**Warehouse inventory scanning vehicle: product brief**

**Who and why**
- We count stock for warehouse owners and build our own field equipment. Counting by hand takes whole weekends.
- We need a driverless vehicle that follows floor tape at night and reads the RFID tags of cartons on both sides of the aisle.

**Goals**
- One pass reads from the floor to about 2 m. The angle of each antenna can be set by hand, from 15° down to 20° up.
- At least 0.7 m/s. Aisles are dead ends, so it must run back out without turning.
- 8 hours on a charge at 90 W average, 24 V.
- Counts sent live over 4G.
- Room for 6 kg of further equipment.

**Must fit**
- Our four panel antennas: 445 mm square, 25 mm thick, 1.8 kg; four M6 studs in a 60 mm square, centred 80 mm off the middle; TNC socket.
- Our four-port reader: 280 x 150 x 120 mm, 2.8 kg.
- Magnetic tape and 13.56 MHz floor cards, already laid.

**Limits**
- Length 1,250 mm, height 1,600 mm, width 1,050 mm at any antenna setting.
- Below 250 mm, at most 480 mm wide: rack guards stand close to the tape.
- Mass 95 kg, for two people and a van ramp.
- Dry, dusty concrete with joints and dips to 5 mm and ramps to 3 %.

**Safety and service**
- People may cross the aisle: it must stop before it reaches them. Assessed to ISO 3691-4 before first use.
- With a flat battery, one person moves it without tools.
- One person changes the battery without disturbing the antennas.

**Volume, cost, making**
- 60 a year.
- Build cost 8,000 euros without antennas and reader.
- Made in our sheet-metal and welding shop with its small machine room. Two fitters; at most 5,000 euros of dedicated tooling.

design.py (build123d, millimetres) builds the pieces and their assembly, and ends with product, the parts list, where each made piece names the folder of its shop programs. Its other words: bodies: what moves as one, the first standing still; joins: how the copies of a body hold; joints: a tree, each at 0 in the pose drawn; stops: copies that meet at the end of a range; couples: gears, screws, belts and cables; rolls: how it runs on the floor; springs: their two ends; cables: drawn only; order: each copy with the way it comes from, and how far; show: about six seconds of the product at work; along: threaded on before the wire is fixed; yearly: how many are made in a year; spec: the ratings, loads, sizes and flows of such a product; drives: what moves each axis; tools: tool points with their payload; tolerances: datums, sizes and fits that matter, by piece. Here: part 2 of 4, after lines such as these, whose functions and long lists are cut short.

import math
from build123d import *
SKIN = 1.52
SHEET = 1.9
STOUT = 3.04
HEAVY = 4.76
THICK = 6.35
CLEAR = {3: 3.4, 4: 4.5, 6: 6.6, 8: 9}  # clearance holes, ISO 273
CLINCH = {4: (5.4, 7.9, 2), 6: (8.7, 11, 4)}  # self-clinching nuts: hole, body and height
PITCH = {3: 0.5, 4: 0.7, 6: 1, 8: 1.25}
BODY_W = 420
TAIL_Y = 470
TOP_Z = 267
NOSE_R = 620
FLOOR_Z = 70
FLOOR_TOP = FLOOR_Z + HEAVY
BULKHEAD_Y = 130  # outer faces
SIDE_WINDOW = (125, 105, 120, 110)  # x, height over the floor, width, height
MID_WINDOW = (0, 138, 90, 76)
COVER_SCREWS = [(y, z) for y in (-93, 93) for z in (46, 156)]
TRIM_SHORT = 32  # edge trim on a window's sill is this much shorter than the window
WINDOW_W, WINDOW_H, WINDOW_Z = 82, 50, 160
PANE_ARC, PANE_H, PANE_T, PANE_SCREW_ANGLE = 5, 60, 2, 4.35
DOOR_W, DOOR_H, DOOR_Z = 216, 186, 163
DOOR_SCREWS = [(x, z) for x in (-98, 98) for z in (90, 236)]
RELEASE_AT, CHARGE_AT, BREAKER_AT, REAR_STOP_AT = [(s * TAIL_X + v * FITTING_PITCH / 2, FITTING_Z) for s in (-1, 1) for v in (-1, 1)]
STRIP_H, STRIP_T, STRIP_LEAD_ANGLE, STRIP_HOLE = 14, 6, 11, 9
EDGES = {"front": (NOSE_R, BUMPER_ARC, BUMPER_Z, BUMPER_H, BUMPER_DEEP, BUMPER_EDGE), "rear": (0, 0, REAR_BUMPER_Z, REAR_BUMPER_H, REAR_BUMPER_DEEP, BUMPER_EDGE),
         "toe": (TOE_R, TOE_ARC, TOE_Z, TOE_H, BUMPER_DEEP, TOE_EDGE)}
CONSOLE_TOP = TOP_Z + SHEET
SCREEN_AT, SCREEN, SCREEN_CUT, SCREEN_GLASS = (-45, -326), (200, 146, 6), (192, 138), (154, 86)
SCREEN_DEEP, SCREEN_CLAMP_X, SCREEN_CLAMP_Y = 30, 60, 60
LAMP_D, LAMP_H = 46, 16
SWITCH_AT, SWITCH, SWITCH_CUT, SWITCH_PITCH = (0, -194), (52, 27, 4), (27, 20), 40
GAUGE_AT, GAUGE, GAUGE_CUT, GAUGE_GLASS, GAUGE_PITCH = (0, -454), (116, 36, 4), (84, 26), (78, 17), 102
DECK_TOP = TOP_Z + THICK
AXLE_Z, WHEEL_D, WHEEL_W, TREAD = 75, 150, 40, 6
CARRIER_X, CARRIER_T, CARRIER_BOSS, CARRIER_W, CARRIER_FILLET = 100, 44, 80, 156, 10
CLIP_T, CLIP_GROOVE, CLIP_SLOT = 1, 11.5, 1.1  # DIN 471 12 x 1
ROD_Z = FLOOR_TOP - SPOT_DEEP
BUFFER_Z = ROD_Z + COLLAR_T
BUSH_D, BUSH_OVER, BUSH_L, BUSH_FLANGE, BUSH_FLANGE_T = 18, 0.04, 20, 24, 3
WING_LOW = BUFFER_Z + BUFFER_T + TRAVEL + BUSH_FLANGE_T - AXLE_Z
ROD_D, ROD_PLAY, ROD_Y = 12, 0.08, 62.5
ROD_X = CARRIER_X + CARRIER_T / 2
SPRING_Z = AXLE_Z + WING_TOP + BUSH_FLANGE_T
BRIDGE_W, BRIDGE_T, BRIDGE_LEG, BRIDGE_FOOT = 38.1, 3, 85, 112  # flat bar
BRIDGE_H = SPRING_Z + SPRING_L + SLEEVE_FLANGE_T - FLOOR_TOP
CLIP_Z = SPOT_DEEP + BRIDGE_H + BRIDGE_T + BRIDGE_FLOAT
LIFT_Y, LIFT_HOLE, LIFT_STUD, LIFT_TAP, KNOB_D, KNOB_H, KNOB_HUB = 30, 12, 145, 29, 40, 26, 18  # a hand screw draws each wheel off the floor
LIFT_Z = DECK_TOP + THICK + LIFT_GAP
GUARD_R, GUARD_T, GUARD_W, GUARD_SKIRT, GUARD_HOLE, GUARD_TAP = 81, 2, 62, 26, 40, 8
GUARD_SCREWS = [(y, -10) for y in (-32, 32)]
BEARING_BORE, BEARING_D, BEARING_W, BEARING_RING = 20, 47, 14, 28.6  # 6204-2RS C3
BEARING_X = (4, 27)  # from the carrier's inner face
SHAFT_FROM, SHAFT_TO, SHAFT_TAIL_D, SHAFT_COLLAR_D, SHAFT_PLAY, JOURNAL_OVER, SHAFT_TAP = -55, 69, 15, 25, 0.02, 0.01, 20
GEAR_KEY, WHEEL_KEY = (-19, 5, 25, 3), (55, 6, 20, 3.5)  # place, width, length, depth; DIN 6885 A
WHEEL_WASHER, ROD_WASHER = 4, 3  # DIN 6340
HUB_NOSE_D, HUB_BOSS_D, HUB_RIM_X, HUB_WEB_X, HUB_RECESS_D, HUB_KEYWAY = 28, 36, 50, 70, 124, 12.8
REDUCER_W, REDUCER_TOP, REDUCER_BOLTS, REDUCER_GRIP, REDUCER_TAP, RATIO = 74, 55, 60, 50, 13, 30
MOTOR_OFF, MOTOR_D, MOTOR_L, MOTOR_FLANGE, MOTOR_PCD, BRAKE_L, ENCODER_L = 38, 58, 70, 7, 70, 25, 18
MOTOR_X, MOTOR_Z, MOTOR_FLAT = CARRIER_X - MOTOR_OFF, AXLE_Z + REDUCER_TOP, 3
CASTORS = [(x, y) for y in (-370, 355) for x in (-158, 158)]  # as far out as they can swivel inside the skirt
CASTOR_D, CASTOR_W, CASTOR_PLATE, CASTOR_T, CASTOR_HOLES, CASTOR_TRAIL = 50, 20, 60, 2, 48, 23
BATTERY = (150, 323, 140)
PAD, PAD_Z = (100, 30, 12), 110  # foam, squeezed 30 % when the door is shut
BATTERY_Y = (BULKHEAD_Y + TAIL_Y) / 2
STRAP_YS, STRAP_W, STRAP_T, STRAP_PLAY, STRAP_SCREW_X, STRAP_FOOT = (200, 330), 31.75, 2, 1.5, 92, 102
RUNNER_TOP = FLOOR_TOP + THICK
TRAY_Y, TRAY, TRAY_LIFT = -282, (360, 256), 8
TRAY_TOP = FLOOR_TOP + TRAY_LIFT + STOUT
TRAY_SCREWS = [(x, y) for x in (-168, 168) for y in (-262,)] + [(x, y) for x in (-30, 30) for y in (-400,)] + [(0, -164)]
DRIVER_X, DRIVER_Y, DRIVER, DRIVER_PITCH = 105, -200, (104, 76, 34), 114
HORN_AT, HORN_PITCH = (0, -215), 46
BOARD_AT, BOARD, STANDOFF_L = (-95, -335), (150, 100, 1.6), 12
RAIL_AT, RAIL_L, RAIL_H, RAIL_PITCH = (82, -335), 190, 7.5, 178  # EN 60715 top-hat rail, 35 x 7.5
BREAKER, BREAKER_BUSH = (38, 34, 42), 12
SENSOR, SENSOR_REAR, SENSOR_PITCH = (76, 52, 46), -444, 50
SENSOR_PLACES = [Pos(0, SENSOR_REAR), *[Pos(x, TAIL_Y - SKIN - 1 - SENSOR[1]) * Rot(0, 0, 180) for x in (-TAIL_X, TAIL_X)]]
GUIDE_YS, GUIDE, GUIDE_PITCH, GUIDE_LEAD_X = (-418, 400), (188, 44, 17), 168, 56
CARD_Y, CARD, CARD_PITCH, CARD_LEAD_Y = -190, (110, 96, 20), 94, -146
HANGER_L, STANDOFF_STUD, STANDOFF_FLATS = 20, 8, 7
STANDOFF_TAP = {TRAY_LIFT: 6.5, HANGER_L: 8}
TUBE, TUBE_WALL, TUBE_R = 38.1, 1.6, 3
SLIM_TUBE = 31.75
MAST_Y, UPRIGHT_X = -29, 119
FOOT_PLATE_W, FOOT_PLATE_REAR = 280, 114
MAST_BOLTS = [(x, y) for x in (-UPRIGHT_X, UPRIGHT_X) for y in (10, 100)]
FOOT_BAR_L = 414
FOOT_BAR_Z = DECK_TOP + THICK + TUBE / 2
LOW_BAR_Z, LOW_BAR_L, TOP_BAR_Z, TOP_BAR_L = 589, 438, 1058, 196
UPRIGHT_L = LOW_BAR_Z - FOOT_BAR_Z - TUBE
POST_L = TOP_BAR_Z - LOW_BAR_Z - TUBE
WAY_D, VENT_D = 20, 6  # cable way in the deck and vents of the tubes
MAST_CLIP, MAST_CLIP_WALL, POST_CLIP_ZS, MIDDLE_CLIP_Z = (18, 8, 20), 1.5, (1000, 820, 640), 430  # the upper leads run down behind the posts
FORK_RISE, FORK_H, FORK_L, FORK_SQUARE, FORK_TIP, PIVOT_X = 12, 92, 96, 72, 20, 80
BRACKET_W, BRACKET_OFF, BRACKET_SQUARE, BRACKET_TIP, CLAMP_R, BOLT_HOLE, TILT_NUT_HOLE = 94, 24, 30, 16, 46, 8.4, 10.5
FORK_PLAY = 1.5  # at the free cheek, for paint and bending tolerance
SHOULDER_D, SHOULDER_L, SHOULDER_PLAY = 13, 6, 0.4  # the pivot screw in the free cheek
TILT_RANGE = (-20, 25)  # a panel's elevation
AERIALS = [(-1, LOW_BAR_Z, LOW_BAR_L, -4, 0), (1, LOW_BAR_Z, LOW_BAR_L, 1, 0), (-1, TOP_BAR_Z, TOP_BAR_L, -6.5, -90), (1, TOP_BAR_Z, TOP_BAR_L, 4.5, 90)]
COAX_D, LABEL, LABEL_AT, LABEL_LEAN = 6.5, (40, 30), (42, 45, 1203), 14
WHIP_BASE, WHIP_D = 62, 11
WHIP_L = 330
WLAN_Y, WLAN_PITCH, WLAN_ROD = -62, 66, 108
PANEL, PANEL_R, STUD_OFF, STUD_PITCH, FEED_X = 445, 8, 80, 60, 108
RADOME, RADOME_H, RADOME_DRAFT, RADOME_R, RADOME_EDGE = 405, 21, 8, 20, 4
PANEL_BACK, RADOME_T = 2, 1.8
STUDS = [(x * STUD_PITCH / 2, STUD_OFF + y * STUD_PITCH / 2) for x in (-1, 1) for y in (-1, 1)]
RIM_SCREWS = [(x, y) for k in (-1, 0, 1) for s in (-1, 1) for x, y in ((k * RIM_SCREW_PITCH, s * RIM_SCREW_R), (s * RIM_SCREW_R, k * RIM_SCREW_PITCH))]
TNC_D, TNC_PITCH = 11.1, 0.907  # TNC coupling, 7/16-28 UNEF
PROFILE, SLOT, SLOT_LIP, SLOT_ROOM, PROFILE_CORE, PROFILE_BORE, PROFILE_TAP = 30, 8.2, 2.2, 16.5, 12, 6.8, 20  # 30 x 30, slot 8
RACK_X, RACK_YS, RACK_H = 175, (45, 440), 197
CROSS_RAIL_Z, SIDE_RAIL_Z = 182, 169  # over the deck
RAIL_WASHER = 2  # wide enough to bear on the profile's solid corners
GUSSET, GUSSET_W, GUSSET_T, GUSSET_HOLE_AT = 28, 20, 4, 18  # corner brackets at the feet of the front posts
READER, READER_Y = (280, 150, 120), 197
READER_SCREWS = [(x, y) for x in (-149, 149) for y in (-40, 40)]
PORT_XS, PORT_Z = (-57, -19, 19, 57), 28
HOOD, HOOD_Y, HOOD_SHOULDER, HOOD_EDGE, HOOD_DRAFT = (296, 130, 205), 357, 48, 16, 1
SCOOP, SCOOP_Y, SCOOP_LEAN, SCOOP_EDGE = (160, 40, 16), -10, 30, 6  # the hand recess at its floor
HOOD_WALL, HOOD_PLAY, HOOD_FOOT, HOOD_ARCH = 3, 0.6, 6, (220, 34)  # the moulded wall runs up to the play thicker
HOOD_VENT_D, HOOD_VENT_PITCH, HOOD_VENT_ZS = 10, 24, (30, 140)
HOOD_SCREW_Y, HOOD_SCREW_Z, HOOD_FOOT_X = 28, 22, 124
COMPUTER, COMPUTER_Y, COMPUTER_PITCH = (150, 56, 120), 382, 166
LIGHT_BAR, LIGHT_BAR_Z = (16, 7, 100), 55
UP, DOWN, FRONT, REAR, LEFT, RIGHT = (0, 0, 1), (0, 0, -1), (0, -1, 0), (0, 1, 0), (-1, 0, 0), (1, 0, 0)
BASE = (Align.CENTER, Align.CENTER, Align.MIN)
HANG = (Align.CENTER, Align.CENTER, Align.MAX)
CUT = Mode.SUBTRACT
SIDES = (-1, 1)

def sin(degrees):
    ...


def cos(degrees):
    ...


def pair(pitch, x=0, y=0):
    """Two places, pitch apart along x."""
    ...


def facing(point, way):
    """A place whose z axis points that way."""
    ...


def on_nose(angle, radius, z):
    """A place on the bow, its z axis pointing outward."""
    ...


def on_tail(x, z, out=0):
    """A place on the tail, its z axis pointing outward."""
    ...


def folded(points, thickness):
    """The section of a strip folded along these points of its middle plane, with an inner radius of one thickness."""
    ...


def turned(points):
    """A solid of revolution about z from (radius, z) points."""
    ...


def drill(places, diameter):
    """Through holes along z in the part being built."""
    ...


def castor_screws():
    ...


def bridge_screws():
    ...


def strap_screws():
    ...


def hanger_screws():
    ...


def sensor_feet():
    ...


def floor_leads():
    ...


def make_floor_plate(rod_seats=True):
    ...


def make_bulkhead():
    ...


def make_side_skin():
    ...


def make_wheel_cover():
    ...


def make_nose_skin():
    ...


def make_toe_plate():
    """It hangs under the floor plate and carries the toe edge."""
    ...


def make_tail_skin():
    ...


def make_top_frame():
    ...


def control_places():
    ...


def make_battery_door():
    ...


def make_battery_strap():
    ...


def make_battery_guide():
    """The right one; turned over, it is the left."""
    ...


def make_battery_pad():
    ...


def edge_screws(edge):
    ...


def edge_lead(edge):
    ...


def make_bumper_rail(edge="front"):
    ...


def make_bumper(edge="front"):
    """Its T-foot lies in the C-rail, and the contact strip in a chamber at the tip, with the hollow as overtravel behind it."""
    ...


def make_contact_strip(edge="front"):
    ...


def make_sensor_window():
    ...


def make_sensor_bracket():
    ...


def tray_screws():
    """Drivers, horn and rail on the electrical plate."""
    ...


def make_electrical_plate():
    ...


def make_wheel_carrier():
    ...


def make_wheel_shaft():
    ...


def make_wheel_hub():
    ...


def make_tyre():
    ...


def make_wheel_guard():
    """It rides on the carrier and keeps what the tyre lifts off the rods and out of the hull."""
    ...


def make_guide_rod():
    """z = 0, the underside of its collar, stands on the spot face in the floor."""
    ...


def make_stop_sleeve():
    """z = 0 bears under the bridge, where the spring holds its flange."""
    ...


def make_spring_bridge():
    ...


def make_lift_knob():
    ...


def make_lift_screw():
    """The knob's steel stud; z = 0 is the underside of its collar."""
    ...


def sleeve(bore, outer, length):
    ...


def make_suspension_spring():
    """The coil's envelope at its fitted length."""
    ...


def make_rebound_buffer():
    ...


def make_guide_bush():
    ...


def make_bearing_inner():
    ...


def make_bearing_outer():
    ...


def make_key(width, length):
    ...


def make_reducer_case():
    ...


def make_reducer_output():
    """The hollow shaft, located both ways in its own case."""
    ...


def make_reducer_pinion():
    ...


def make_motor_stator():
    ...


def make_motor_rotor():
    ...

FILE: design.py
def make_brake_body():
    with BuildPart() as body:
        add(turned([(18, 0), (23, 0), (23, BRAKE_L), (5.5, BRAKE_L), (5.5, 4.3), (18, 4.3)]))
        with Locations((0, -23, 14)):
            Box(10, 10, 9)  # coil plug
    return body.part


def make_brake_disc():
    return turned([(3, 0.1), (16.5, 0.1), (16.5, 4.1), (5.25, 4.1), (5.25, 8), (3, 8)])


def make_encoder():
    with BuildPart() as encoder:
        Cylinder(20, ENCODER_L, align=BASE)
        chamfer(encoder.edges().group_by(Axis.Z)[-1], 1.5)
        Cylinder(3.1, ENCODER_L - 4, align=BASE, mode=CUT)
        with Locations((0, -21, 9)):
            Box(14, 10, 9)  # signal plug
    return encoder.part


def make_castor_plate():
    with BuildPart() as plate:
        with BuildSketch():
            RectangleRounded(CASTOR_PLATE, CASTOR_PLATE, 5)
            with GridLocations(CASTOR_HOLES, CASTOR_HOLES, 2, 2):
                Circle(3.1, mode=CUT)
        extrude(amount=-CASTOR_T)
        add(turned([(0, -CASTOR_T), (14.4, -CASTOR_T), (18.4, -5.6), (4, -5.6), (4, -12.2), (5.8, -12.2), (3.6, -14), (0, -14)]))  # ball race and king pin
    return plate.part


def make_castor_fork():
    axle = CASTOR_D / 2 - FLOOR_Z
    with BuildPart() as fork:
        with BuildSketch(Plane.YZ):
            with Locations((0, -10 - FLOOR_Z)):
                RectangleRounded(29, 2 * FLOOR_Z, 5)
                RectangleRounded(25, 2 * FLOOR_Z - 2 * CASTOR_T, 3, mode=CUT)
        extrude(amount=CASTOR_D, both=True)
        with BuildSketch(Plane.XZ):
            Polygon((20, -10), (-20, -10), (-CASTOR_TRAIL - 8, axle), (-CASTOR_TRAIL - 4, axle - 8), (-CASTOR_TRAIL + 4, axle - 8), (20, -18), align=None)
        extrude(amount=CASTOR_D, both=True, mode=Mode.INTERSECT)
        with Locations((0, 0, -10)):
            Cone(20, 18.4, 4.3, align=BASE)
            Cylinder(4.1, 24, mode=CUT)
        with Locations(facing((-CASTOR_TRAIL, 0, axle), REAR)):
            Cylinder(3, 36)
    return fork.part


def make_castor_wheel():
    with BuildPart() as wheel:
        Cylinder(CASTOR_D / 2, CASTOR_W)
        fillet(wheel.edges().filter_by(GeomType.CIRCLE), 3)
        Cylinder(7.4, 24.6)
        Cylinder(3.1, 2 * CASTOR_W, mode=CUT)
    return wheel.part


# Mast


def square_tube(size, length, mitre=0):
    """Along x, about its middle; mitred ends lean in at the top."""
    with BuildPart() as tube:
        with BuildSketch(Plane.YZ):
            RectangleRounded(size, size, TUBE_R)
            RectangleRounded(size - 2 * TUBE_WALL, size - 2 * TUBE_WALL, TUBE_R - TUBE_WALL, mode=CUT)
        extrude(amount=length / 2 + size, both=True)
        for s in SIDES:
            split(bisect_by=Plane((s * length / 2, 0, 0), z_dir=(s * cos(mitre), 0, sin(mitre))), keep=Keep.BOTTOM)
    return tube.part


def tube_holes(name):
    """Vents: place along the tube, the wall's direction and the diameter."""
    return {"foot bar": [(x, UP, VENT_D) for x in (-UPRIGHT_X, 0, UPRIGHT_X)], "upright": [], "middle post": [],
            "lower crossbar": [(0, UP, VENT_D)], "post": [], "upper crossbar": [(0, DOWN, VENT_D)]}[name]


def mast_tube(name, size, length, mitre=0):
    with BuildPart() as tube:
        add(square_tube(size, length, mitre))
        for x, way, d in tube_holes(name):
            with Locations(facing((x, 0, 0), way)):
                Cylinder(d / 2, size, align=BASE, mode=CUT)
    return tube.part


def make_foot_bar():
    return mast_tube("foot bar", TUBE, FOOT_BAR_L)


def make_upright():
    return mast_tube("upright", TUBE, UPRIGHT_L)


def make_middle_post():
    return mast_tube("middle post", SLIM_TUBE, UPRIGHT_L)


def make_lower_crossbar():
    return mast_tube("lower crossbar", TUBE, LOW_BAR_L, FORK_RISE)


def make_mast_post():
    return mast_tube("post", TUBE, POST_L)


def make_upper_crossbar():
    return mast_tube("upper crossbar", TUBE, TOP_BAR_L, FORK_RISE)


def make_mast_foot_plate():
    front = MAST_Y - TUBE / 2
    with BuildPart() as foot:
        with BuildSketch() as outline:
            with Locations((0, front)):
                Rectangle(FOOT_BAR_L, TUBE + 6, align=(Align.CENTER, Align.MIN))
                Rectangle(FOOT_PLATE_W, FOOT_PLATE_REAR - front, align=(Align.CENTER, Align.MIN))
            fillet(outline.vertices(), 3)
            with Locations((0, 66)):
                RectangleRounded(170, 66, 20, mode=CUT)
        extrude(amount=THICK)
        drill(MAST_BOLTS, CLEAR[8])
        drill(pair(2 * ROD_X, y=LIFT_Y), LIFT_HOLE)
    return foot.part


def make_tube_plug():
    inner = TUBE - 2 * TUBE_WALL
    with BuildPart() as plug:
        with BuildSketch():
            RectangleRounded(TUBE, TUBE, TUBE_R)
        extrude(amount=3)
        with BuildSketch():
            RectangleRounded(inner, inner, TUBE_R - TUBE_WALL)
            Rectangle(inner - 4, inner - 4, mode=CUT)
        extrude(amount=-14)
    return plug.part


def clamp_slot():
    """About the pivot; its ends are the stops of the tilt."""
    play = math.degrees((BOLT_HOLE - 8) / 2 / CLAMP_R)
    first, span = 180 + TILT_RANGE[0] - FORK_RISE + play, TILT_RANGE[1] - TILT_RANGE[0] - 2 * play
    with BuildSketch() as slot:
        with BuildLine():
            CenterArc((0, 0), CLAMP_R, first, span)
        trace(line_width=BOLT_HOLE)
        with PolarLocations(CLAMP_R, 2, first, span, endpoint=True):
            Circle(BOLT_HOLE / 2)
    return slot.sketch


def make_tilt_fork():
    """The bracket is clamped to the cheek at +y; the other cheek only carries the pivot screw."""
    y, half = (BRACKET_W + FORK_PLAY + STOUT) / 2, FORK_H / 2
    with BuildPart() as fork:
        extrude(folded([(FORK_L, -y), (STOUT / 2, -y), (STOUT / 2, y), (FORK_L, y)], STOUT), amount=half, both=True)
        with BuildSketch(Plane.XZ) as cheek:
            Polygon((0, -half), (FORK_SQUARE, -half), (FORK_L, -FORK_TIP / 2), (FORK_L, FORK_TIP / 2), (FORK_SQUARE, half), (0, half), align=None)
            fillet(cheek.vertices().filter_by(lambda v: v.X > 1), 10)
            with Locations((PIVOT_X, 0)):
                Circle(BOLT_HOLE / 2, mode=CUT)
                add(clamp_slot(), mode=CUT)
        extrude(amount=BRACKET_W, both=True, mode=Mode.INTERSECT)
        with Locations(Plane.YZ):
            Cylinder(VENT_D / 2, 3 * STOUT, mode=CUT)
        with Locations(facing((PIVOT_X, -y, 0), REAR)):
            Cylinder((SHOULDER_D + SHOULDER_PLAY) / 2, 2 * STOUT, mode=CUT)
    return fork.part


def make_panel_bracket():
    """About its pivot; +x points at the panel."""
    y, x, half, tip = BRACKET_W / 2 - STOUT / 2, BRACKET_OFF - STOUT / 2, FORK_H / 2, -CLAMP_R - BRACKET_TIP
    with BuildPart() as bracket:
        extrude(folded([(tip, -y), (x, -y), (x, y), (tip, y)], STOUT), amount=half, both=True)
        with BuildSketch(Plane.XZ) as cheek:
            square = BRACKET_OFF - BRACKET_SQUARE
            Polygon((BRACKET_OFF, -half), (BRACKET_OFF, half), (square, half), (tip, BRACKET_TIP), (tip, -BRACKET_TIP), (square, -half), align=None)
            fillet(cheek.vertices().filter_by(lambda v: v.X < BRACKET_OFF - 1), 10)
            with Locations((0, 0), (-CLAMP_R, 0)):
                Circle(TILT_NUT_HOLE / 2, mode=CUT)
        extrude(amount=BRACKET_W, both=True, mode=Mode.INTERSECT)
        with Locations(Plane.YZ.offset(x)), GridLocations(STUD_PITCH, STUD_PITCH, 2, 2):
            Cylinder(CLEAR[6] / 2, 2 * STOUT, mode=CUT)
    return bracket.part


# RFID panel, a tuned unit: z = 0 is its back


def make_ground_plate():
    with BuildPart() as plate:
        with BuildSketch():
            RectangleRounded(PANEL, PANEL, PANEL_R)
        extrude(amount=PANEL_BACK)
        drill(STUDS, 6)
        drill([(FEED_X, 0)], TNC_D)
        with Locations(*RIM_SCREWS):  # heads of the screws that hold the radome
            Cone(1.6, 2.8, 1.6, align=HANG)
    return plate.part


def radome_form(skin):
    """The raised middle, grown by skin, standing on z = 0."""
    lean = math.tan(math.radians(RADOME_DRAFT))
    grow = skin / cos(RADOME_DRAFT) - skin * lean
    with BuildPart() as form:
        with BuildSketch():
            RectangleRounded(PANEL + 60, PANEL + 60, PANEL_R)
        extrude(amount=-10)
        with BuildSketch():
            RectangleRounded(RADOME + 2 * grow, RADOME + 2 * grow, RADOME_R + grow)
        extrude(amount=RADOME_H, taper=RADOME_DRAFT)
        fillet(form.edges().group_by(Axis.Z)[-1], RADOME_EDGE + skin)
        foot = [e for e in form.edges() if abs(e.center().Z) < 1e-6 and max(abs(e.center().X), abs(e.center().Y)) < PANEL / 2]
        fillet(foot, RADOME_EDGE - skin)
    return form.part.moved(Pos(Z=skin))


def make_radome():
    with BuildPart() as radome:
        add(radome_form(RADOME_T))
        add(radome_form(0), mode=CUT)
        with BuildSketch():
            RectangleRounded(PANEL, PANEL, PANEL_R)
        extrude(amount=2 * RADOME_H, mode=Mode.INTERSECT)
    return radome.part


def make_feed_socket():
    return turned([(0, -14), (TNC_D / 2, -14), (TNC_D / 2, -2.5), (7.5, -2.5), (7.5, 0), (TNC_D / 2, 0), (TNC_D / 2, PANEL_BACK), (8, PANEL_BACK), (8, PANEL_BACK + 2), (0, PANEL_BACK + 2)])


def make_coax_plug():
    return turned([(TNC_D / 2, 0), (7.5, 0), (7.5, 12), (5.5, 14), (5.5, 28), (0, 28), (0, 8), (TNC_D / 2, 8)])


# Rack


def profile_section():
    face, lip, room, core = PROFILE / 2, PROFILE / 2 - SLOT_LIP, SLOT_ROOM / 2, PROFILE_CORE / 2
    half = [(core, core - 1.6), (room + 1.6, room), (lip, room), (lip, SLOT / 2), (face, SLOT / 2)]
    with BuildSketch() as section:
        RectangleRounded(PROFILE, PROFILE, 2)
        with PolarLocations(0, 4):
            Polygon(*[(x, -y) for x, y in half], *reversed(half), align=None, mode=CUT)
        Circle(PROFILE_BORE / 2, mode=CUT)
    return section.sketch


def rack_rail(length):
    with BuildPart() as rail:
        extrude(profile_section(), amount=length)
        with Locations(facing((0, 0, 0), UP), facing((0, 0, length), DOWN)):
            Cylinder(8 / 2, PROFILE_TAP, align=BASE, mode=CUT)
    return rail.part


def make_rack_cross_rail():
    return rack_rail(2 * RACK_X - PROFILE)


def make_rack_side_rail():
    return rack_rail(RACK_YS[1] - RACK_YS[0] - PROFILE)


def make_rack_post():
    with BuildPart() as post:
        extrude(profile_section(), amount=RACK_H)
        Cylinder(8 / 2, PROFILE_TAP, align=BASE, mode=CUT)
        with Locations(facing((0, 0, CROSS_RAIL_Z), RIGHT), facing((0, 0, SIDE_RAIL_Z), REAR)):
            Cylinder(8.2 / 2, PROFILE, mode=CUT)
    return post.part


def make_corner_bracket():
    """It stands on z = 0 against a post's face at y = 0."""
    with BuildPart() as bracket:
        with BuildSketch(Plane.YZ):
            Polygon((0, 0), (0, GUSSET), (-GUSSET_T, GUSSET), (-GUSSET, GUSSET_T), (-GUSSET, 0), align=None)
        extrude(amount=GUSSET_W / 2, both=True)
        with Locations((0, -GUSSET_T, GUSSET_T)):
            Box(GUSSET_W - 4, GUSSET, GUSSET, align=(Align.CENTER, Align.MAX, Align.MIN), mode=CUT)
        with Locations(facing((0, -GUSSET_HOLE_AT, 0), UP), facing((0, 0, GUSSET_HOLE_AT), FRONT)):
            Cylinder(CLEAR[6] / 2, GUSSET_T, align=BASE, mode=CUT)
    return bracket.part


def make_slot_nut():
    """z = 0 bears behind the slot's lips."""
    half = [(3.9, 1.5), (3.9, 0), (7.5, 0), (7.5, -2.8), (5, -5)]
    with BuildPart() as nut:
        with BuildSketch(Plane.XZ):
            Polygon(*[(-x, z) for x, z in half], *reversed(half), align=None)
        extrude(amount=8, both=True)
        Cylinder(3, 12, mode=CUT)
    return nut.part


def hood_form(wall):
    """The closed moulding, drawn in by wall; its floor, under z = 0, is routed off."""
    width, depth, height = HOOD
    floor, lean = height - SCOOP[2] - wall, wall * math.tan(math.radians(45 - SCOOP_LEAN / 2))
    with BuildPart() as form:
        with BuildSketch() as foot:
            Rectangle(width - 2 * wall, depth - 2 * wall)
        extrude(amount=height - wall, taper=HOOD_DRAFT)
        fillet(form.edges().group_by(Axis.Z)[-1].filter_by(Axis.Y), HOOD_SHOULDER - wall)
        fillet([e for e in form.edges() if abs(e.center().Y) > 1 and e.center().Z > 1], HOOD_EDGE - wall)
        with BuildSketch(Plane.XY.offset(floor)):  # hand recess
            with Locations((0, SCOOP_Y)):
                SlotOverall(SCOOP[0] + 2 * lean, SCOOP[1] + 2 * lean)
        extrude(amount=SCOOP[2] + wall, taper=-SCOOP_LEAN, mode=CUT)
        fillet([e for e in form.edges() if abs(e.center().Z - floor) < 1e-6], SCOOP_EDGE + wall)
        fillet(form.faces().sort_by(Axis.Z)[-1].inner_wires()[0].edges(), HOOD_FOOT - wall)
        extrude(form.faces().sort_by(Axis.Z)[0], amount=HOOD_FOOT + 1 - wall, dir=DOWN)
        fillet(form.edges().group_by(Axis.Z)[0], HOOD_FOOT - wall)
    return form.part


def on_hood_side(side, y, inset=0):
    """A screw's place on a flank of the hood, its z axis pointing outward."""
    return Pos(side * HOOD[0] / 2, y) * Rot(0, side * (90 - HOOD_DRAFT), 0) * Pos(-side * HOOD_SCREW_Z, 0, -inset)


def hood_holes():
    """Vents in the back and screw holes in the flanks: place and diameter."""
    vents = [facing((k * HOOD_VENT_PITCH, HOOD[1] / 2, z), REAR) for z in HOOD_VENT_ZS for k in range(-3, 4)]
    return [(place, HOOD_VENT_D) for place in vents] + [(on_hood_side(s, v * HOOD_SCREW_Y), CLEAR[4]) for s in SIDES for v in SIDES]


def make_computer_hood():
    with BuildPart() as hood:
        add(hood_form(0))
        add(hood_form(HOOD_WALL), mode=CUT)
        split(bisect_by=Plane.XY)
        with Locations((0, -HOOD[1] / 2)):  # cable arch
            Box(HOOD_ARCH[0], 4 * HOOD_WALL, HOOD_ARCH[1], align=BASE, mode=CUT)
        for place, d in hood_holes():
            with Locations(place):
                Cylinder(d / 2, 5 * HOOD_WALL, mode=CUT)
    return hood.part


def make_hood_bracket():
    """Inside the hood's right flank."""
    x, lean = HOOD[0] / 2 - HOOD_WALL - HOOD_PLAY - SHEET / 2, math.tan(math.radians(HOOD_DRAFT))
    top = HOOD_SCREW_Z + 10
    with BuildPart() as bracket:
        extrude(Plane.XZ * folded([(HOOD_FOOT_X - 8, SHEET / 2), (x - lean * SHEET / 2, SHEET / 2), (x - lean * top, top)], SHEET), amount=HOOD_SCREW_Y + 10, both=True)
        drill([(HOOD_FOOT_X, v * HOOD_SCREW_Y) for v in SIDES], CLEAR[4])
        with Locations(*[on_hood_side(1, v * HOOD_SCREW_Y, HOOD_WALL) for v in SIDES]):
            Cylinder(CLINCH[4][0] / 2, 4 * SHEET, mode=CUT)
    return bracket.part


# Bought units


def cased(size, pitch=0, hole=4, ear=2):
    """A case standing on z = 0, with two screw ears if a pitch is given."""
    with BuildPart() as case:
        with BuildSketch():
            RectangleRounded(*size[:2], 3)
        extrude(amount=size[2])
        if pitch:
            with BuildSketch():
                RectangleRounded(pitch + 2 * hole + 2, min(size[1], 40), 2)
            extrude(amount=ear)
            drill(pair(pitch), CLEAR[hole])
    return case.part


def make_battery():
    width, length, height = BATTERY
    with BuildPart() as pack:
        add(cased(BATTERY))
        with Locations((0, length / 2, height - 45)):  # recessed grip
            Box(90, 40, 26, mode=CUT)
            with Locations((0, -12, 13)):
                Box(90, 16, 24, mode=CUT)
        with Locations(*[(x, length / 2 - 25, height) for x in (-25, 35)]):  # charge and power plugs
            Box(36, 40, 18, align=BASE)
    return pack.part


def make_motor_driver():
    width, length, height = DRIVER
    with BuildPart() as driver:
        add(cased(DRIVER, DRIVER_PITCH))
        with Locations(*[(0, s * (length / 2 - 8), height) for s in SIDES]):  # plug-in terminals
            Box(width - 16, 10, 10, align=BASE)
        with Locations((0, 0, height)), GridLocations(8, 0, 11, 1):
            Box(4, length - 36, 6, align=HANG, mode=CUT)
    return driver.part


def make_horn():
    with BuildPart() as horn:
        Cylinder(17, 18, align=BASE)
        with BuildSketch():
            SlotCenterToCenter(HORN_PITCH, 11)
        extrude(amount=2)
        drill(pair(HORN_PITCH), CLEAR[4])
        with Locations((0, 0, 18)):
            Cylinder(3, 3, align=HANG, mode=CUT)
    return horn.part


def make_din_rail():
    half = [(12.5, 1), (12.5, RAIL_H), (17.5, RAIL_H), (17.5, RAIL_H - 1), (13.5, RAIL_H - 1), (13.5, 0)]
    with BuildPart() as rail:
        with BuildSketch(Plane.YZ):
            Polygon(*half, *[(-y, z) for y, z in reversed(half)], align=None)
        extrude(amount=RAIL_L / 2, both=True)
        drill(pair(RAIL_PITCH), CLEAR[4])
    return rail.part


def make_rail_module(size):
    """z = 0 lies on the rail; the terminals sit on the two shoulders."""
    _, width, length, height = size
    half = [(17.6, 0), (17.6, -1.05), (17, -1.05), (17.6, -4), (19, -4), (19, 0), (length / 2, 0), (length / 2, 0.7 * height), (length / 2 - 14, 0.7 * height), (length / 2 - 14, height)]
    with BuildPart() as module:
        with BuildSketch(Plane.YZ):
            Polygon(*half, *[(-y, z) for y, z in reversed(half)], align=None)
        extrude(amount=width / 2, both=True)
    return module.part


def make_obstacle_sensor():
    width, depth, height = SENSOR
    with BuildPart() as sensor:
        with BuildSketch():
            RectangleRounded(width, height, 4)
        extrude(amount=depth)
        with Locations((0, 0, depth)), GridLocations(30, 0, 2, 1):
            Cylinder(11, 1, align=HANG, mode=CUT)  # sender and receiver
        with Locations(*pair(SENSOR_PITCH)):
            Cylinder(2, 9, align=BASE, mode=CUT)
        Cylinder(6, 8, align=HANG)  # M12 plug
    return sensor.part


def make_floor_sensor(size, pitch):
    with BuildPart() as sensor:
        add(cased(size))
        with Locations(*pair(pitch)):
            Cylinder(CLEAR[4] / 2, size[2], align=BASE, mode=CUT)
            Cylinder(5, size[2] - 10, align=BASE, mode=CUT)
    return sensor.part


def make_touchscreen():
    with BuildPart() as screen:
        add(cased(SCREEN))
        chamfer(screen.edges().group_by(Axis.Z)[-1], 1.5)
        Box(SCREEN_CUT[0] - 2, SCREEN_CUT[1] - 2, SCREEN_DEEP, align=HANG)
        with Locations((0, 0, SCREEN[2])):
            Box(*SCREEN_GLASS, 2, align=HANG, mode=CUT)
        with Locations((0, 0, -SCREEN_DEEP)), GridLocations(2 * SCREEN_CLAMP_X, 2 * SCREEN_CLAMP_Y, 2, 2):
            Cylinder(2, 9, align=BASE, mode=CUT)
    return screen.part


def make_display(size):
    with BuildPart() as glass:
        Box(*size, 1.5, align=BASE)
    return glass.part


def make_screen_clamp():
    reach = SCREEN_CUT[1] / 2 - SCREEN_CLAMP_Y + 1
    with BuildPart() as clamp:
        with BuildSketch(Plane.YZ):
            Polygon((-6, 0), (-6, -2), (reach + 2, -2), (reach + 2, SCREEN_DEEP - SHEET), (reach, SCREEN_DEEP - SHEET), (reach, 0), align=None)
        extrude(amount=7, both=True)
        Cylinder(CLEAR[4] / 2, 6, mode=CUT)
    return clamp.part


def make_button_barrel(bore):
    return turned([(0, -18), (11, -18), (11, 0), (14.75, 0), (14.75, 9), (12.75, 11), (bore, 11), (bore, 1), (0, 1)])


def make_button_cap():
    return turned([(0, 5.2), (11.25, 5.2), (11.25, 10.7), (10.4, 11.5), (0, 11.5)])


def make_stop_head():
    with BuildPart() as head:
        with Locations((0, 0, 20)):
            Cylinder(20, 17, align=BASE)
        fillet(head.edges().group_by(Axis.Z)[-1], 9)
        with Locations((0, 0, 6.2)):
            Cylinder(9, 15, align=BASE)
    return head.part


def make_ring_nut():
    with BuildPart() as nut:
        with BuildSketch():
            Circle(14.5)
            with PolarLocations(14.5, 12):
                Circle(1, mode=CUT)
            Circle(11, mode=CUT)
        extrude(amount=5)
    return nut.part


def make_contact_block():
    with BuildPart() as block:
        add(cased((30, 40, 10)))
        with GridLocations(10, 0, 2, 1):
            Box(9.6, 38, 38, align=BASE)
        Cylinder(11, 4, align=BASE, mode=CUT)
    return block.part


def make_signal_lamp():
    with BuildPart() as lamp:
        Cylinder(LAMP_D / 2, LAMP_H, align=BASE)
        fillet(lamp.edges().group_by(Axis.Z)[-1], 9)
        Cylinder(11, 36, align=HANG)
    return lamp.part


def make_charge_socket():
    """With its sprung cap shut."""
    return turned([(0, -22), (11, -22), (11, 0), (14.5, 0), (14.5, 3), (12, 3), (12, 12), (13, 12), (13, 15), (0, 16)])


def make_circuit_breaker():
    """z = 0 bears on the panel's back."""
    with BuildPart() as breaker:
        Box(*BREAKER, align=HANG)
        add(sleeve(7, BREAKER_BUSH, 10))
    return breaker.part


def make_breaker_lever():
    return turned([(0, 0), (3.5, 0), (3.5, 10), (2, 11), (3, 26), (2, 27), (0, 27)])


def make_power_switch():
    length, width, height = SWITCH
    with BuildPart() as switch:
        with BuildSketch() as flange:
            Polygon((length / 2 + 3, 0), (length / 3, width / 2), (-length / 3, width / 2), (-length / 2 - 3, 0), (-length / 3, -width / 2), (length / 3, -width / 2), align=None)
            fillet(flange.vertices(), 8)
        extrude(amount=height)
        Box(SWITCH_CUT[0] - 1, SWITCH_CUT[1] - 1, 24, align=HANG)
        drill(pair(SWITCH_PITCH), CLEAR[3])
    return switch.part


def make_rocker():
    with BuildPart() as rocker:
        with BuildSketch(Plane.XZ):
            Polygon((-11, 0), (11, 0), (11, 5), (0, 3), (-11, 2), align=None)
        extrude(amount=7, both=True)
    return rocker.part


def make_battery_gauge():
    with BuildPart() as gauge:
        with BuildSketch():
            SlotOverall(*GAUGE[:2])
        extrude(amount=GAUGE[2])
        chamfer(gauge.edges().group_by(Axis.Z)[-1], 1)
        Box(GAUGE_CUT[0] - 1, GAUGE_CUT[1] - 1, 20, align=HANG)
        with Locations((0, 0, GAUGE[2])):
            Box(*GAUGE_GLASS, 2, align=HANG, mode=CUT)
        drill(pair(GAUGE_PITCH), CLEAR[3])
    return gauge.part


def make_rfid_reader():
    width, depth, height = READER
    with BuildPart() as reader:
        add(cased(READER))
        with BuildSketch():
            RectangleRounded(width + 34, depth - 40, 4)
        extrude(amount=2)
        drill(READER_SCREWS, CLEAR[4])
        with Locations((0, 0, height)), GridLocations(14, 0, 19, 1):
            Box(7, depth, 8, align=HANG, mode=CUT)  # cooling ribs
        with Locations(*[facing((x, -depth / 2, PORT_Z), FRONT) for x in PORT_XS]):
            Cylinder(TNC_D / 2, 12, align=BASE)
    return reader.part


def make_computer():
    width, depth, height = COMPUTER
    with BuildPart() as computer:
        add(cased(COMPUTER, COMPUTER_PITCH))
        with Locations((0, 0, height)), GridLocations(10, 0, 14, 1):
            Box(5, depth, 10, align=HANG, mode=CUT)
    return computer.part


def make_whip_aerial():
    base, rod = WHIP_BASE / 2, WHIP_D / 2
    return turned([(0, 0), (base, 0), (base, 6), (base - 6, 11), (14, 15), (9, 32), (7.5, 75), (rod, 85), (rod, WHIP_L - 3), (rod - 2, WHIP_L), (0, WHIP_L)])


def make_wlan_client():
    with BuildPart() as client:
        with BuildSketch():
            SlotOverall(WLAN_PITCH, 18)
        extrude(amount=12)
        with Locations(*pair(WLAN_PITCH)):
            add(turned([(0, 0), (5.5, 0), (5.5, 30), (4, WLAN_ROD - 2), (2.5, WLAN_ROD), (0, WLAN_ROD)]))
    return client.part


def make_light_bar():
    with BuildPart() as bar:
        Box(*LIGHT_BAR, align=(Align.CENTER, Align.MAX, Align.MIN))
        fillet(bar.edges().filter_by(Axis.Z).group_by(Axis.Y)[0], 4)
    return bar.part


def make_cable_label():
    with BuildPart() as label:
        with BuildSketch(Plane.YZ):
            Circle(COAX_D / 2 + 0.4)
            Rectangle(0.8, LABEL[1], align=(Align.CENTER, Align.MAX))
            Circle(COAX_D / 2, mode=CUT)
        extrude(amount=LABEL[0] / 2, both=True)
    return label.part


def make_cable_clip():
    """It sticks to the plane y = 0; the leads are pressed in between its lips."""
    width, depth, length = MAST_CLIP
    with BuildPart() as clip:
        with BuildSketch():
            with Locations((0, depth / 2 + MAST_CLIP_WALL)):
                Rectangle(width + 2 * MAST_CLIP_WALL, depth + 2 * MAST_CLIP_WALL)
                RectangleRounded(width, depth, 2, mode=CUT)
                Rectangle(COAX_D - 1, depth, align=(Align.CENTER, Align.MIN), mode=CUT)
        extrude(amount=length / 2, both=True)
    return clip.part


def make_grommet(hole, bore, wall):
    """Its cone is pushed through the wall from above."""
    r, barb, head = hole / 2, hole / 2 + 0.8, hole / 2 + 2
    return turned([(bore / 2, -3), (r - 0.5, -3), (barb, 0), (r, 0), (r, wall), (head, wall), (head, wall + 2), (bore / 2, wall + 2)])


def make_edge_trim(window):
    """Its lips pinch the sheet, whose edge lies at z = 0."""
    lip = SKIN / 2 - 0.04
    half = [(lip, 0), (lip, -7), (lip + 1.2, -7), (lip + 1.5, 0), (lip, 2)]
    with BuildPart() as trim:
        with BuildSketch(Plane.YZ):
            Polygon(*half, *[(-y, z) for y, z in reversed(half)], align=None)
        extrude(amount=(window[2] - TRIM_SHORT) / 2, both=True)
    return trim.part


# Fasteners


def socketed(points, top, flats):
    with BuildPart() as screw:
        add(turned(points))
        with BuildSketch(Plane.XY.offset(top)):
            RegularPolygon(flats / 2, 6, major_radius=False)
        extrude(amount=-0.55 * top, mode=CUT)
    return screw.part


def shank(d, length):
    return [(0, -length), (0.4 * d, -length), (d / 2, 0.1 * d - length), (d / 2, 0)]


def make_button_screw(d, length):
    head, high, flats = {3: (5.7, 1.65, 2), 4: (7.6, 2.2, 2.5), 6: (10.5, 3.3, 4), 8: (14, 4.4, 5)}[d]
    return socketed(shank(d, length) + [(head / 2, 0), (head / 2, 0.15 * high), (0.43 * head, 0.55 * high), (0.26 * head, high), (0, high)], high, flats)


def make_cap_screw(d, length):
    head, flats = {4: (7, 3), 6: (10, 5), 8: (13, 6)}[d]
    return socketed(shank(d, length) + [(head / 2, 0), (head / 2, 0.9 * d), (0.45 * head, d), (0, d)], d, flats)


def make_nut(d, flats, high, flange=0):
    with BuildPart() as nut:
        with BuildSketch():
            RegularPolygon(flats / 2, 6, major_radius=False)
        extrude(amount=high)
        if flange:
            add(turned([(0, 0), (flange / 2, 0), (flange / 2, 1.2), (flats / 2, 2.4), (0, 2.4)]))
        if d:
            Cylinder(d / 2, high, align=BASE, mode=CUT)
    return nut.part


def make_flange_bolt(length):
    with BuildPart() as bolt:
        add(make_nut(0, 13, 8.1, 18))
        add(turned(shank(8, length) + [(0, 0)]))
    return bolt.part


def make_pivot_screw():
    """z = 0 is the end of its shoulder."""
    top = SHOULDER_L + 5
    with BuildPart() as screw:
        add(turned(shank(8, 10) + [(SHOULDER_D / 2, 0), (SHOULDER_D / 2, SHOULDER_L), (9, SHOULDER_L), (9, top - 1), (8, top), (0, top)]))
        with BuildSketch(Plane.XY.offset(top)):
            RegularPolygon(2.5, 6, major_radius=False)
        extrude(amount=-4, mode=CUT)
    return screw.part


def make_hex_standoff(length):
    undercut = 1.5 * PITCH[4]
    with BuildPart() as standoff:
        Cylinder(0.59 * STANDOFF_FLATS, length, align=BASE)
        chamfer(standoff.edges().filter_by(GeomType.CIRCLE), 0.08 * STANDOFF_FLATS)
        with BuildSketch():
            RegularPolygon(STANDOFF_FLATS / 2, 6, major_radius=False, rotation=30)
        extrude(amount=length, mode=Mode.INTERSECT)
        with Locations((0, 0, length)):
            Cylinder(2, STANDOFF_TAP[length], align=HANG, mode=CUT)
        Cylinder(2 - 0.65 * PITCH[4], undercut, align=HANG)
        with Locations((0, 0, -undercut)):
            Cylinder(2, STANDOFF_STUD - undercut, align=HANG)
        chamfer(standoff.edges().group_by(Axis.Z)[0], 0.6 * PITCH[4])
    return standoff.part


def make_circlip():
    inner, lug, gap = CLIP_GROOVE / 2, 3.3, 3.3
    with BuildPart() as clip:
        with BuildSketch():
            with Locations((0, 0.4)):
                Circle(inner + 1.4)
            Rectangle(3 * gap, inner + lug, align=(Align.CENTER, Align.MAX))
            Circle(inner + lug, mode=Mode.INTERSECT)
            Circle(inner, mode=CUT)
            Rectangle(gap, 2 * (inner + lug), align=(Align.CENTER, Align.MAX), mode=CUT)
            with Locations(*pair(2 * gap, y=-6.6)):  # for the pliers
                Circle(0.85, mode=CUT)
        extrude(amount=CLIP_T)
    return clip.part


def make_clinch_nut(d):
    hole, body, high = CLINCH[d]
    return turned([(d / 2, -0.9), (hole / 2, -0.9), (hole / 2, 0), (body / 2, 0), (body / 2, high), (d / 2, high)])


def make_tilt_nut():
    knurl = TILT_NUT_HOLE / 2 + 0.02
    return turned([(4, -2.2), (knurl, -2.2), (knurl, 0), (6.35, 0), (6.35, 5.5), (4, 5.5)])


def make_clinch_stud():
    return turned([(0, 0), (3, 0), (3, 15.4), (2.4, 16), (0, 16)])


# Places of the sub-assemblies
DRIVES = [Pos(s * CARRIER_X, 0, AXLE_Z) * Rot(0, 0, 90 - 90 * s) for s in SIDES]
AXLES = [drive * Location(Plane((0, 0, 0), UP, RIGHT)) for drive in DRIVES]
MOTORS = [Pos(s * MOTOR_X, 0, MOTOR_Z) for s in SIDES]
RODS = [(s * ROD_X, v * ROD_Y) for s in SIDES for v in SIDES]
FORKS = [Pos(s * length / 2, MAST_Y, z) * Rot(0, 0, 90 - 90 * s) * Rot(0, -FORK_RISE, 0) for s, z, length, _, _ in AERIALS]
BRACKETS = [fork * Pos(PIVOT_X, FORK_PLAY / 2, 0) * Rot(0, FORK_RISE - aerial[3], 0) for fork, aerial in zip(FORKS, AERIALS)]
PANELS = [bracket * Plane.YZ.offset(BRACKET_OFF).location * Rot(0, 0, aerial[4]) * Pos(0, -STUD_OFF) for bracket, aerial in zip(BRACKETS, AERIALS)]
RAIL_SCREWS = [facing((s * (RACK_X + PROFILE / 2), y, DECK_TOP + CROSS_RAIL_Z), (s, 0, 0)) for s in SIDES for y in RACK_YS]
RAIL_SCREWS += [facing((s * RACK_X, y + v * PROFILE / 2, DECK_TOP + SIDE_RAIL_Z), (0, v, 0)) for y, v in zip(RACK_YS, SIDES) for s in SIDES]
TILT_NUTS = [(0, -1), (0, 1), (-CLAMP_R, 1)]  # two pivots and the clamp: along the cheek, and which cheek

SILLS = [(v, (s * SIDE_WINDOW[0], *SIDE_WINDOW[1:])) for v in SIDES for s in SIDES] + [(v, MID_WINDOW) for v in SIDES]  # the windows that cables pass
GUARDS = [drive * Plane.YZ.offset(CARRIER_T).location for drive in DRIVES]
GUSSETS = [Pos(s * RACK_X, RACK_YS[0] - PROFILE / 2, DECK_TOP) for s in SIDES]
STANDING = Rot(0, -90, 0)  # a tube's length upright
FLIP = Rot(180, 0, 0)


def spread(places, z, turn=Rot()):
    return [Pos(x, y, z) * turn for x, y in places]


if __name__ == "__main__":
    bulkhead, side_skin, cover, strap, pad, battery_guide = make_bulkhead(), make_side_skin(), make_wheel_cover(), make_battery_strap(), make_battery_pad(), make_battery_guide()
    trim, short_trim, sensor_bracket, sensor, guide_sensor = make_edge_trim(SIDE_WINDOW), make_edge_trim(MID_WINDOW), make_sensor_bracket(), make_obstacle_sensor(), make_floor_sensor(GUIDE, GUIDE_PITCH)
    carrier, shaft, hub, tyre, rod, bridge = make_wheel_carrier(), make_wheel_shaft(), make_wheel_hub(), make_tyre(), make_guide_rod(), make_spring_bridge()
    spring, buffer, bush, inner, outer = make_suspension_spring(), make_rebound_buffer(), make_guide_bush(), make_bearing_inner(), make_bearing_outer()
    guard, knob, lift_screw, circlip, stop_sleeve = make_wheel_guard(), make_lift_knob(), make_lift_screw(), make_circlip(), make_stop_sleeve()
    gear_key, wheel_key = make_key(*GEAR_KEY[1:3]), make_key(*WHEEL_KEY[1:3])
    case, output, pinion = make_reducer_case(), make_reducer_output(), make_reducer_pinion()
    stator, rotor, brake, disc, encoder = make_motor_stator(), make_motor_rotor(), make_brake_body(), make_brake_disc(), make_encoder()
    castor_plate, castor_fork, castor_wheel = make_castor_plate(), make_castor_fork(), make_castor_wheel()
    upright, plug, fork, bracket = make_upright(), make_tube_plug(), make_tilt_fork(), make_panel_bracket()
    ground, radome, socket, coax_plug, cable_clip = make_ground_plate(), make_radome(), make_feed_socket(), make_coax_plug(), make_cable_clip()
    post, cross_rail, side_rail, driver, clamp = make_rack_post(), make_rack_cross_rail(), make_rack_side_rail(), make_motor_driver(), make_screen_clamp()
    barrel, cap, ring_nut, block, lamp = make_button_barrel(11.3), make_button_cap(), make_ring_nut(), make_contact_block(), make_signal_lamp()
    stop_body, stop_head, gusset, slot_nut, pivot_screw = make_button_barrel(9.05), make_stop_head(), make_corner_bracket(), make_slot_nut(), make_pivot_screw()
    m3x6, m3x10 = (make_button_screw(3, length) for length in (6, 10))
    m4x6, m4x8, m4x12, m6x12, m8x45 = (make_button_screw(d, length) for d, length in ((4, 6), (4, 8), (4, 12), (6, 12), (8, 45)))
    m4x16, m6x16, m6x25, m6x60, m8x20 = (make_cap_screw(d, length) for d, length in ((4, 16), (6, 16), (6, 25), (6, 60), (8, 20)))
    bolt, mast_bolt, rail_washer = make_flange_bolt(16), make_flange_bolt(20), sleeve(8.4, 24, RAIL_WASHER)
    m8_nut, m6_nut, m3_nut = make_tilt_nut(), make_nut(6, 10, 6, 14.2), make_nut(3, 5.5, 2.4)
    m4_clinch, m6_clinch, stud, standoff, end_washer = make_clinch_nut(4), make_clinch_nut(6), make_clinch_stud(), sleeve(3, 4.2, STANDOFF_L), sleeve(8.4, 23, WHEEL_WASHER)
    tray_spacer, hanger, rod_washer = make_hex_standoff(TRAY_LIFT), make_hex_standoff(HANGER_L), sleeve(6.4, 17, ROD_WASHER)
    floor_grommet, bumper_grommet = make_grommet(12, 8, HEAVY), make_grommet(STRIP_HOLE, 4, SKIN)
    controls, under = control_places(), CONSOLE_TOP - 14
    stop_places = [Pos(*controls[4], CONSOLE_TOP), on_tail(*REAR_STOP_AT)]
    clamps = [Pos(SCREEN_AT[0] + u * SCREEN_CLAMP_X, SCREEN_AT[1] + v * SCREEN_CLAMP_Y, CONSOLE_TOP - SCREEN_DEEP) * Rot(0, 0, 90 - 90 * v) for u in SIDES for v in SIDES]
    castors = spread(CASTORS, FLOOR_Z, Rot(0, 0, -90))
    upright_z, module_z = (FOOT_BAR_Z + LOW_BAR_Z) / 2, TRAY_TOP + RAIL_H
    sills = [Pos(x, v * (BULKHEAD_Y - SKIN / 2), FLOOR_TOP + z - high / 2) for v, (x, z, _, high) in SILLS]

    assembly = Compound(children=[
        Pos(Z=FLOOR_Z) * make_floor_plate(),  # Floor plate-1
        *[Pos(0, y, FLOOR_TOP) * Plane.XZ.location * bulkhead for y in (SKIN - BULKHEAD_Y, BULKHEAD_Y)],  # Bulkhead
        *[Plane.YZ.offset(x).location * side_skin for x in (-BODY_W / 2, BODY_W / 2 - SKIN)],  # Side skin
        *[facing((s * (BODY_W / 2 - SKIN), y, z), (-s, 0, 0)) * m4_clinch for s in SIDES for y, z in COVER_SCREWS],  # Cover nut
        *[Plane.YZ.offset(x).location * cover for x in (-BODY_W / 2 - SKIN, BODY_W / 2)],  # Wheel cover
        *[facing((s * (BODY_W / 2 + SKIN), y, z), (s, 0, 0)) * m4x6 for s in SIDES for y, z in COVER_SCREWS],  # Cover screw
        *[place * trim for place in sills[:4]],  # Edge trim
        *[place * short_trim for place in sills[4:]],  # Short edge trim
        Pos() * make_nose_skin(),  # Nose skin-1
        Pos() * make_toe_plate(),  # Toe plate-1
        Pos() * make_tail_skin(),  # Tail skin-1
        Pos(Z=TOP_Z - HEAVY) * make_top_frame(),  # Top frame-1
        *[facing((x, TAIL_Y - SKIN, z), FRONT) * m4_clinch for x, z in DOOR_SCREWS],  # Door nut
        Pos(0, TAIL_Y + SKIN, DOOR_Z) * Plane.XZ.location * make_battery_door(),  # Battery door-1
        *[facing((x, TAIL_Y + SKIN, z), REAR) * m4x12 for x, z in DOOR_SCREWS],  # Door screw
        *[Pos(0, y, PAD_Z) * Plane.XZ.location * pad for y in (BULKHEAD_Y + PAD[2], TAIL_Y)],  # Battery pad
        *[place * battery_guide for place in (Pos(Z=RUNNER_TOP) * Rot(0, 180, 0), Pos(Z=FLOOR_TOP))],  # Battery guide
        *[Pos(0, y, RUNNER_TOP) * strap for y in STRAP_YS],  # Battery strap
        *[place * m4x16 for place in spread(strap_screws(), RUNNER_TOP + STRAP_T)],  # Strap screw
        Pos(0, BATTERY_Y, FLOOR_TOP) * make_battery(),  # Battery-1
        on_tail(*CHARGE_AT) * make_charge_socket(),  # Charge socket-1
        on_tail(*CHARGE_AT, -SKIN) * FLIP * ring_nut,  # Charge socket nut-1
        on_tail(*BREAKER_AT, -SKIN) * make_circuit_breaker(),  # Circuit breaker-1
        on_tail(*BREAKER_AT, -SKIN) * make_breaker_lever(),  # Circuit breaker lever-1
        on_tail(*BREAKER_AT) * make_nut(BREAKER_BUSH, 16, 3),  # Circuit breaker nut-1
        on_tail(*RELEASE_AT) * barrel,  # Brake release body-1
        on_tail(*RELEASE_AT) * cap,  # Brake release cap-1
        on_tail(*RELEASE_AT, -14) * FLIP * block,  # Brake release contacts-1
        Pos() * make_bumper_rail(),  # Bumper rail-1
        Pos() * make_contact_strip(),  # Bumper contact strip-1
        Pos() * make_bumper(),  # Bumper-1
        Pos() * make_bumper_rail("rear"),  # Rear bumper rail-1
        Pos() * make_contact_strip("rear"),  # Rear bumper contact strip-1
        Pos() * make_bumper("rear"),  # Rear bumper-1
        Pos() * make_bumper_rail("toe"),  # Toe edge rail-1
        Pos() * make_contact_strip("toe"),  # Toe edge contact strip-1
        Pos() * make_bumper("toe"),  # Toe edge-1
        *[place * Pos(Z=-SKIN - 0.02) * FLIP * m4x6 for edge in EDGES for place in edge_screws(edge)],  # Bumper screw
        *[edge_lead(edge) * FLIP * bumper_grommet for edge in EDGES],  # Bumper grommet
        Pos() * make_sensor_window(),  # Sensor window-1
        *[on_nose(s * PANE_SCREW_ANGLE, NOSE_R, WINDOW_Z) * m3x6 for s in SIDES],  # Window screw
        *[on_nose(s * PANE_SCREW_ANGLE, NOSE_R - SKIN - PANE_T - 0.01, WINDOW_Z) * FLIP * m3_nut for s in SIDES],  # Window nut
        *[place * Pos(Z=FLOOR_TOP) * sensor_bracket for place in SENSOR_PLACES],  # Sensor bracket
        *[place * Pos(Z=WINDOW_Z) * Plane.XZ.location * sensor for place in SENSOR_PLACES],  # Obstacle sensor
        *[place * facing((x, y, WINDOW_Z), REAR) * m4x8 for place in SENSOR_PLACES for x, y in pair(SENSOR_PITCH, y=SHEET)],  # Sensor screw
        *[place * m4x6 for place in spread(sensor_feet(), FLOOR_TOP + SHEET)],  # Bracket screw
        *[Pos(0, y, FLOOR_Z - HANGER_L - GUIDE[2]) * guide_sensor for y in GUIDE_YS],  # Guide sensor
        Pos(0, CARD_Y, FLOOR_Z - HANGER_L - CARD[2]) * make_floor_sensor(CARD, CARD_PITCH),  # Floor card reader-1
        *[place * hanger for place in spread(hanger_screws(), FLOOR_Z, FLIP)],  # Hanger standoff
        *[place * m4x16 for place in spread(hanger_screws(), FLOOR_Z - HANGER_L - 10, FLIP)],  # Hanger screw
        *[place * floor_grommet for place in spread(floor_leads(), FLOOR_Z)],  # Floor grommet
        *[place * castor_plate for place in castors],  # Castor plate
        *[place * castor_fork for place in castors],  # Castor fork
        *[place * facing((-CASTOR_TRAIL, 0, CASTOR_D / 2 - FLOOR_Z), REAR) * castor_wheel for place in castors],  # Castor wheel
        *[place * m6_clinch for place in spread(castor_screws(), FLOOR_TOP)],  # Castor nut
        *[place * m6x12 for place in spread(castor_screws(), FLOOR_Z - CASTOR_T, FLIP)],  # Castor screw
        *[drive * carrier for drive in DRIVES],  # Wheel carrier
        *[Pos(x, y, z) * turn * bush for x, y in RODS for z, turn in ((AXLE_Z + WING_LOW - BUSH_FLANGE_T, Rot()), (SPRING_Z, FLIP))],  # Guide bush
        *[axle * shaft for axle in AXLES],  # Wheel shaft
        *[axle * Pos(Z=x) * inner for axle in AXLES for x in BEARING_X],  # Bearing inner ring
        *[axle * Pos(Z=x) * outer for axle in AXLES for x in BEARING_X],  # Bearing outer ring
        *[drive * Pos(GEAR_KEY[0], 0, SHAFT_TAIL_D / 2 - GEAR_KEY[3]) * gear_key for drive in DRIVES],  # Reducer key
        *[drive * Pos(WHEEL_KEY[0], 0, BEARING_BORE / 2 - WHEEL_KEY[3]) * wheel_key for drive in DRIVES],  # Wheel key
        *[axle * hub for axle in AXLES],  # Wheel hub
        *[axle * tyre for axle in AXLES],  # Tyre
        *[axle * Pos(Z=HUB_WEB_X) * end_washer for axle in AXLES],  # Wheel washer
        *[axle * Pos(Z=HUB_WEB_X + WHEEL_WASHER) * m8x20 for axle in AXLES],  # Wheel screw
        *[place * guard for place in GUARDS],  # Wheel guard
        *[place * Pos(x, y, GUARD_T) * m4x8 for place in GUARDS for x, y in GUARD_SCREWS],  # Guard screw
        *[drive * case for drive in DRIVES],  # Reducer case
        *[axle * output for axle in AXLES],  # Reducer output
        *[motor * pinion for motor in MOTORS],  # Reducer pinion
        *[axle * Pos(u * REDUCER_BOLTS / 2, v * REDUCER_BOLTS / 2, -REDUCER_GRIP) * FLIP * m6x60 for axle in AXLES for u in SIDES for v in SIDES],  # Reducer screw
        *[motor * stator for motor in MOTORS],  # Motor stator
        *[motor * rotor for motor in MOTORS],  # Motor rotor
        *[motor * Pos(Z=MOTOR_L) * brake for motor in MOTORS],  # Brake body
        *[motor * Pos(Z=MOTOR_L) * disc for motor in MOTORS],  # Brake disc
        *[motor * Pos(Z=MOTOR_L + BRAKE_L) * encoder for motor in MOTORS],  # Encoder
        *[motor * Rot(0, 0, 45 + 90 * k) * Pos(MOTOR_PCD / 2, 0, MOTOR_FLANGE) * m4x16 for motor in MOTORS for k in range(4)],  # Motor screw
        *[place * rod for place in spread(RODS, ROD_Z)],  # Guide rod
        *[place * circlip for place in spread(RODS, ROD_Z + CLIP_Z)],  # Rod circlip
        *[place * stop_sleeve for place in spread(RODS, FLOOR_TOP + BRIDGE_H)],  # Stop sleeve
        *[place * buffer for place in spread(RODS, BUFFER_Z)],  # Rebound buffer
        *[place * spring for place in spread(RODS, SPRING_Z)],  # Suspension spring
        *[place * bridge for place in spread(pair(2 * ROD_X), FLOOR_TOP)],  # Spring bridge
        *[place * rod_washer for place in spread(RODS, FLOOR_Z, FLIP)],  # Rod washer
        *[place * m6x25 for place in spread(RODS, FLOOR_Z - ROD_WASHER, FLIP)],  # Rod screw
        *[place * m4x8 for place in spread(bridge_screws(), FLOOR_TOP + BRIDGE_T)],  # Bridge screw
        *[place * lift_screw for place in spread(pair(2 * ROD_X, y=LIFT_Y), LIFT_Z)],  # Lift screw
        *[place * knob for place in spread(pair(2 * ROD_X, y=LIFT_Y), LIFT_Z)],  # Lift knob
        Pos(Z=FLOOR_TOP + TRAY_LIFT) * make_electrical_plate(),  # Electrical plate-1
        *[place * tray_spacer for place in spread(TRAY_SCREWS, FLOOR_TOP)],  # Plate standoff
        *[place * m4x8 for place in spread(TRAY_SCREWS, TRAY_TOP)],  # Plate screw
        *[place * driver for place in spread(pair(2 * DRIVER_X, y=DRIVER_Y), TRAY_TOP)],  # Motor driver
        Pos(*HORN_AT, TRAY_TOP) * make_horn(),  # Horn-1
        Pos(*RAIL_AT, TRAY_TOP) * make_din_rail(),  # DIN rail-1
        *[place * m4_clinch for place in spread(tray_screws(), FLOOR_TOP + TRAY_LIFT, FLIP)],  # Device nut
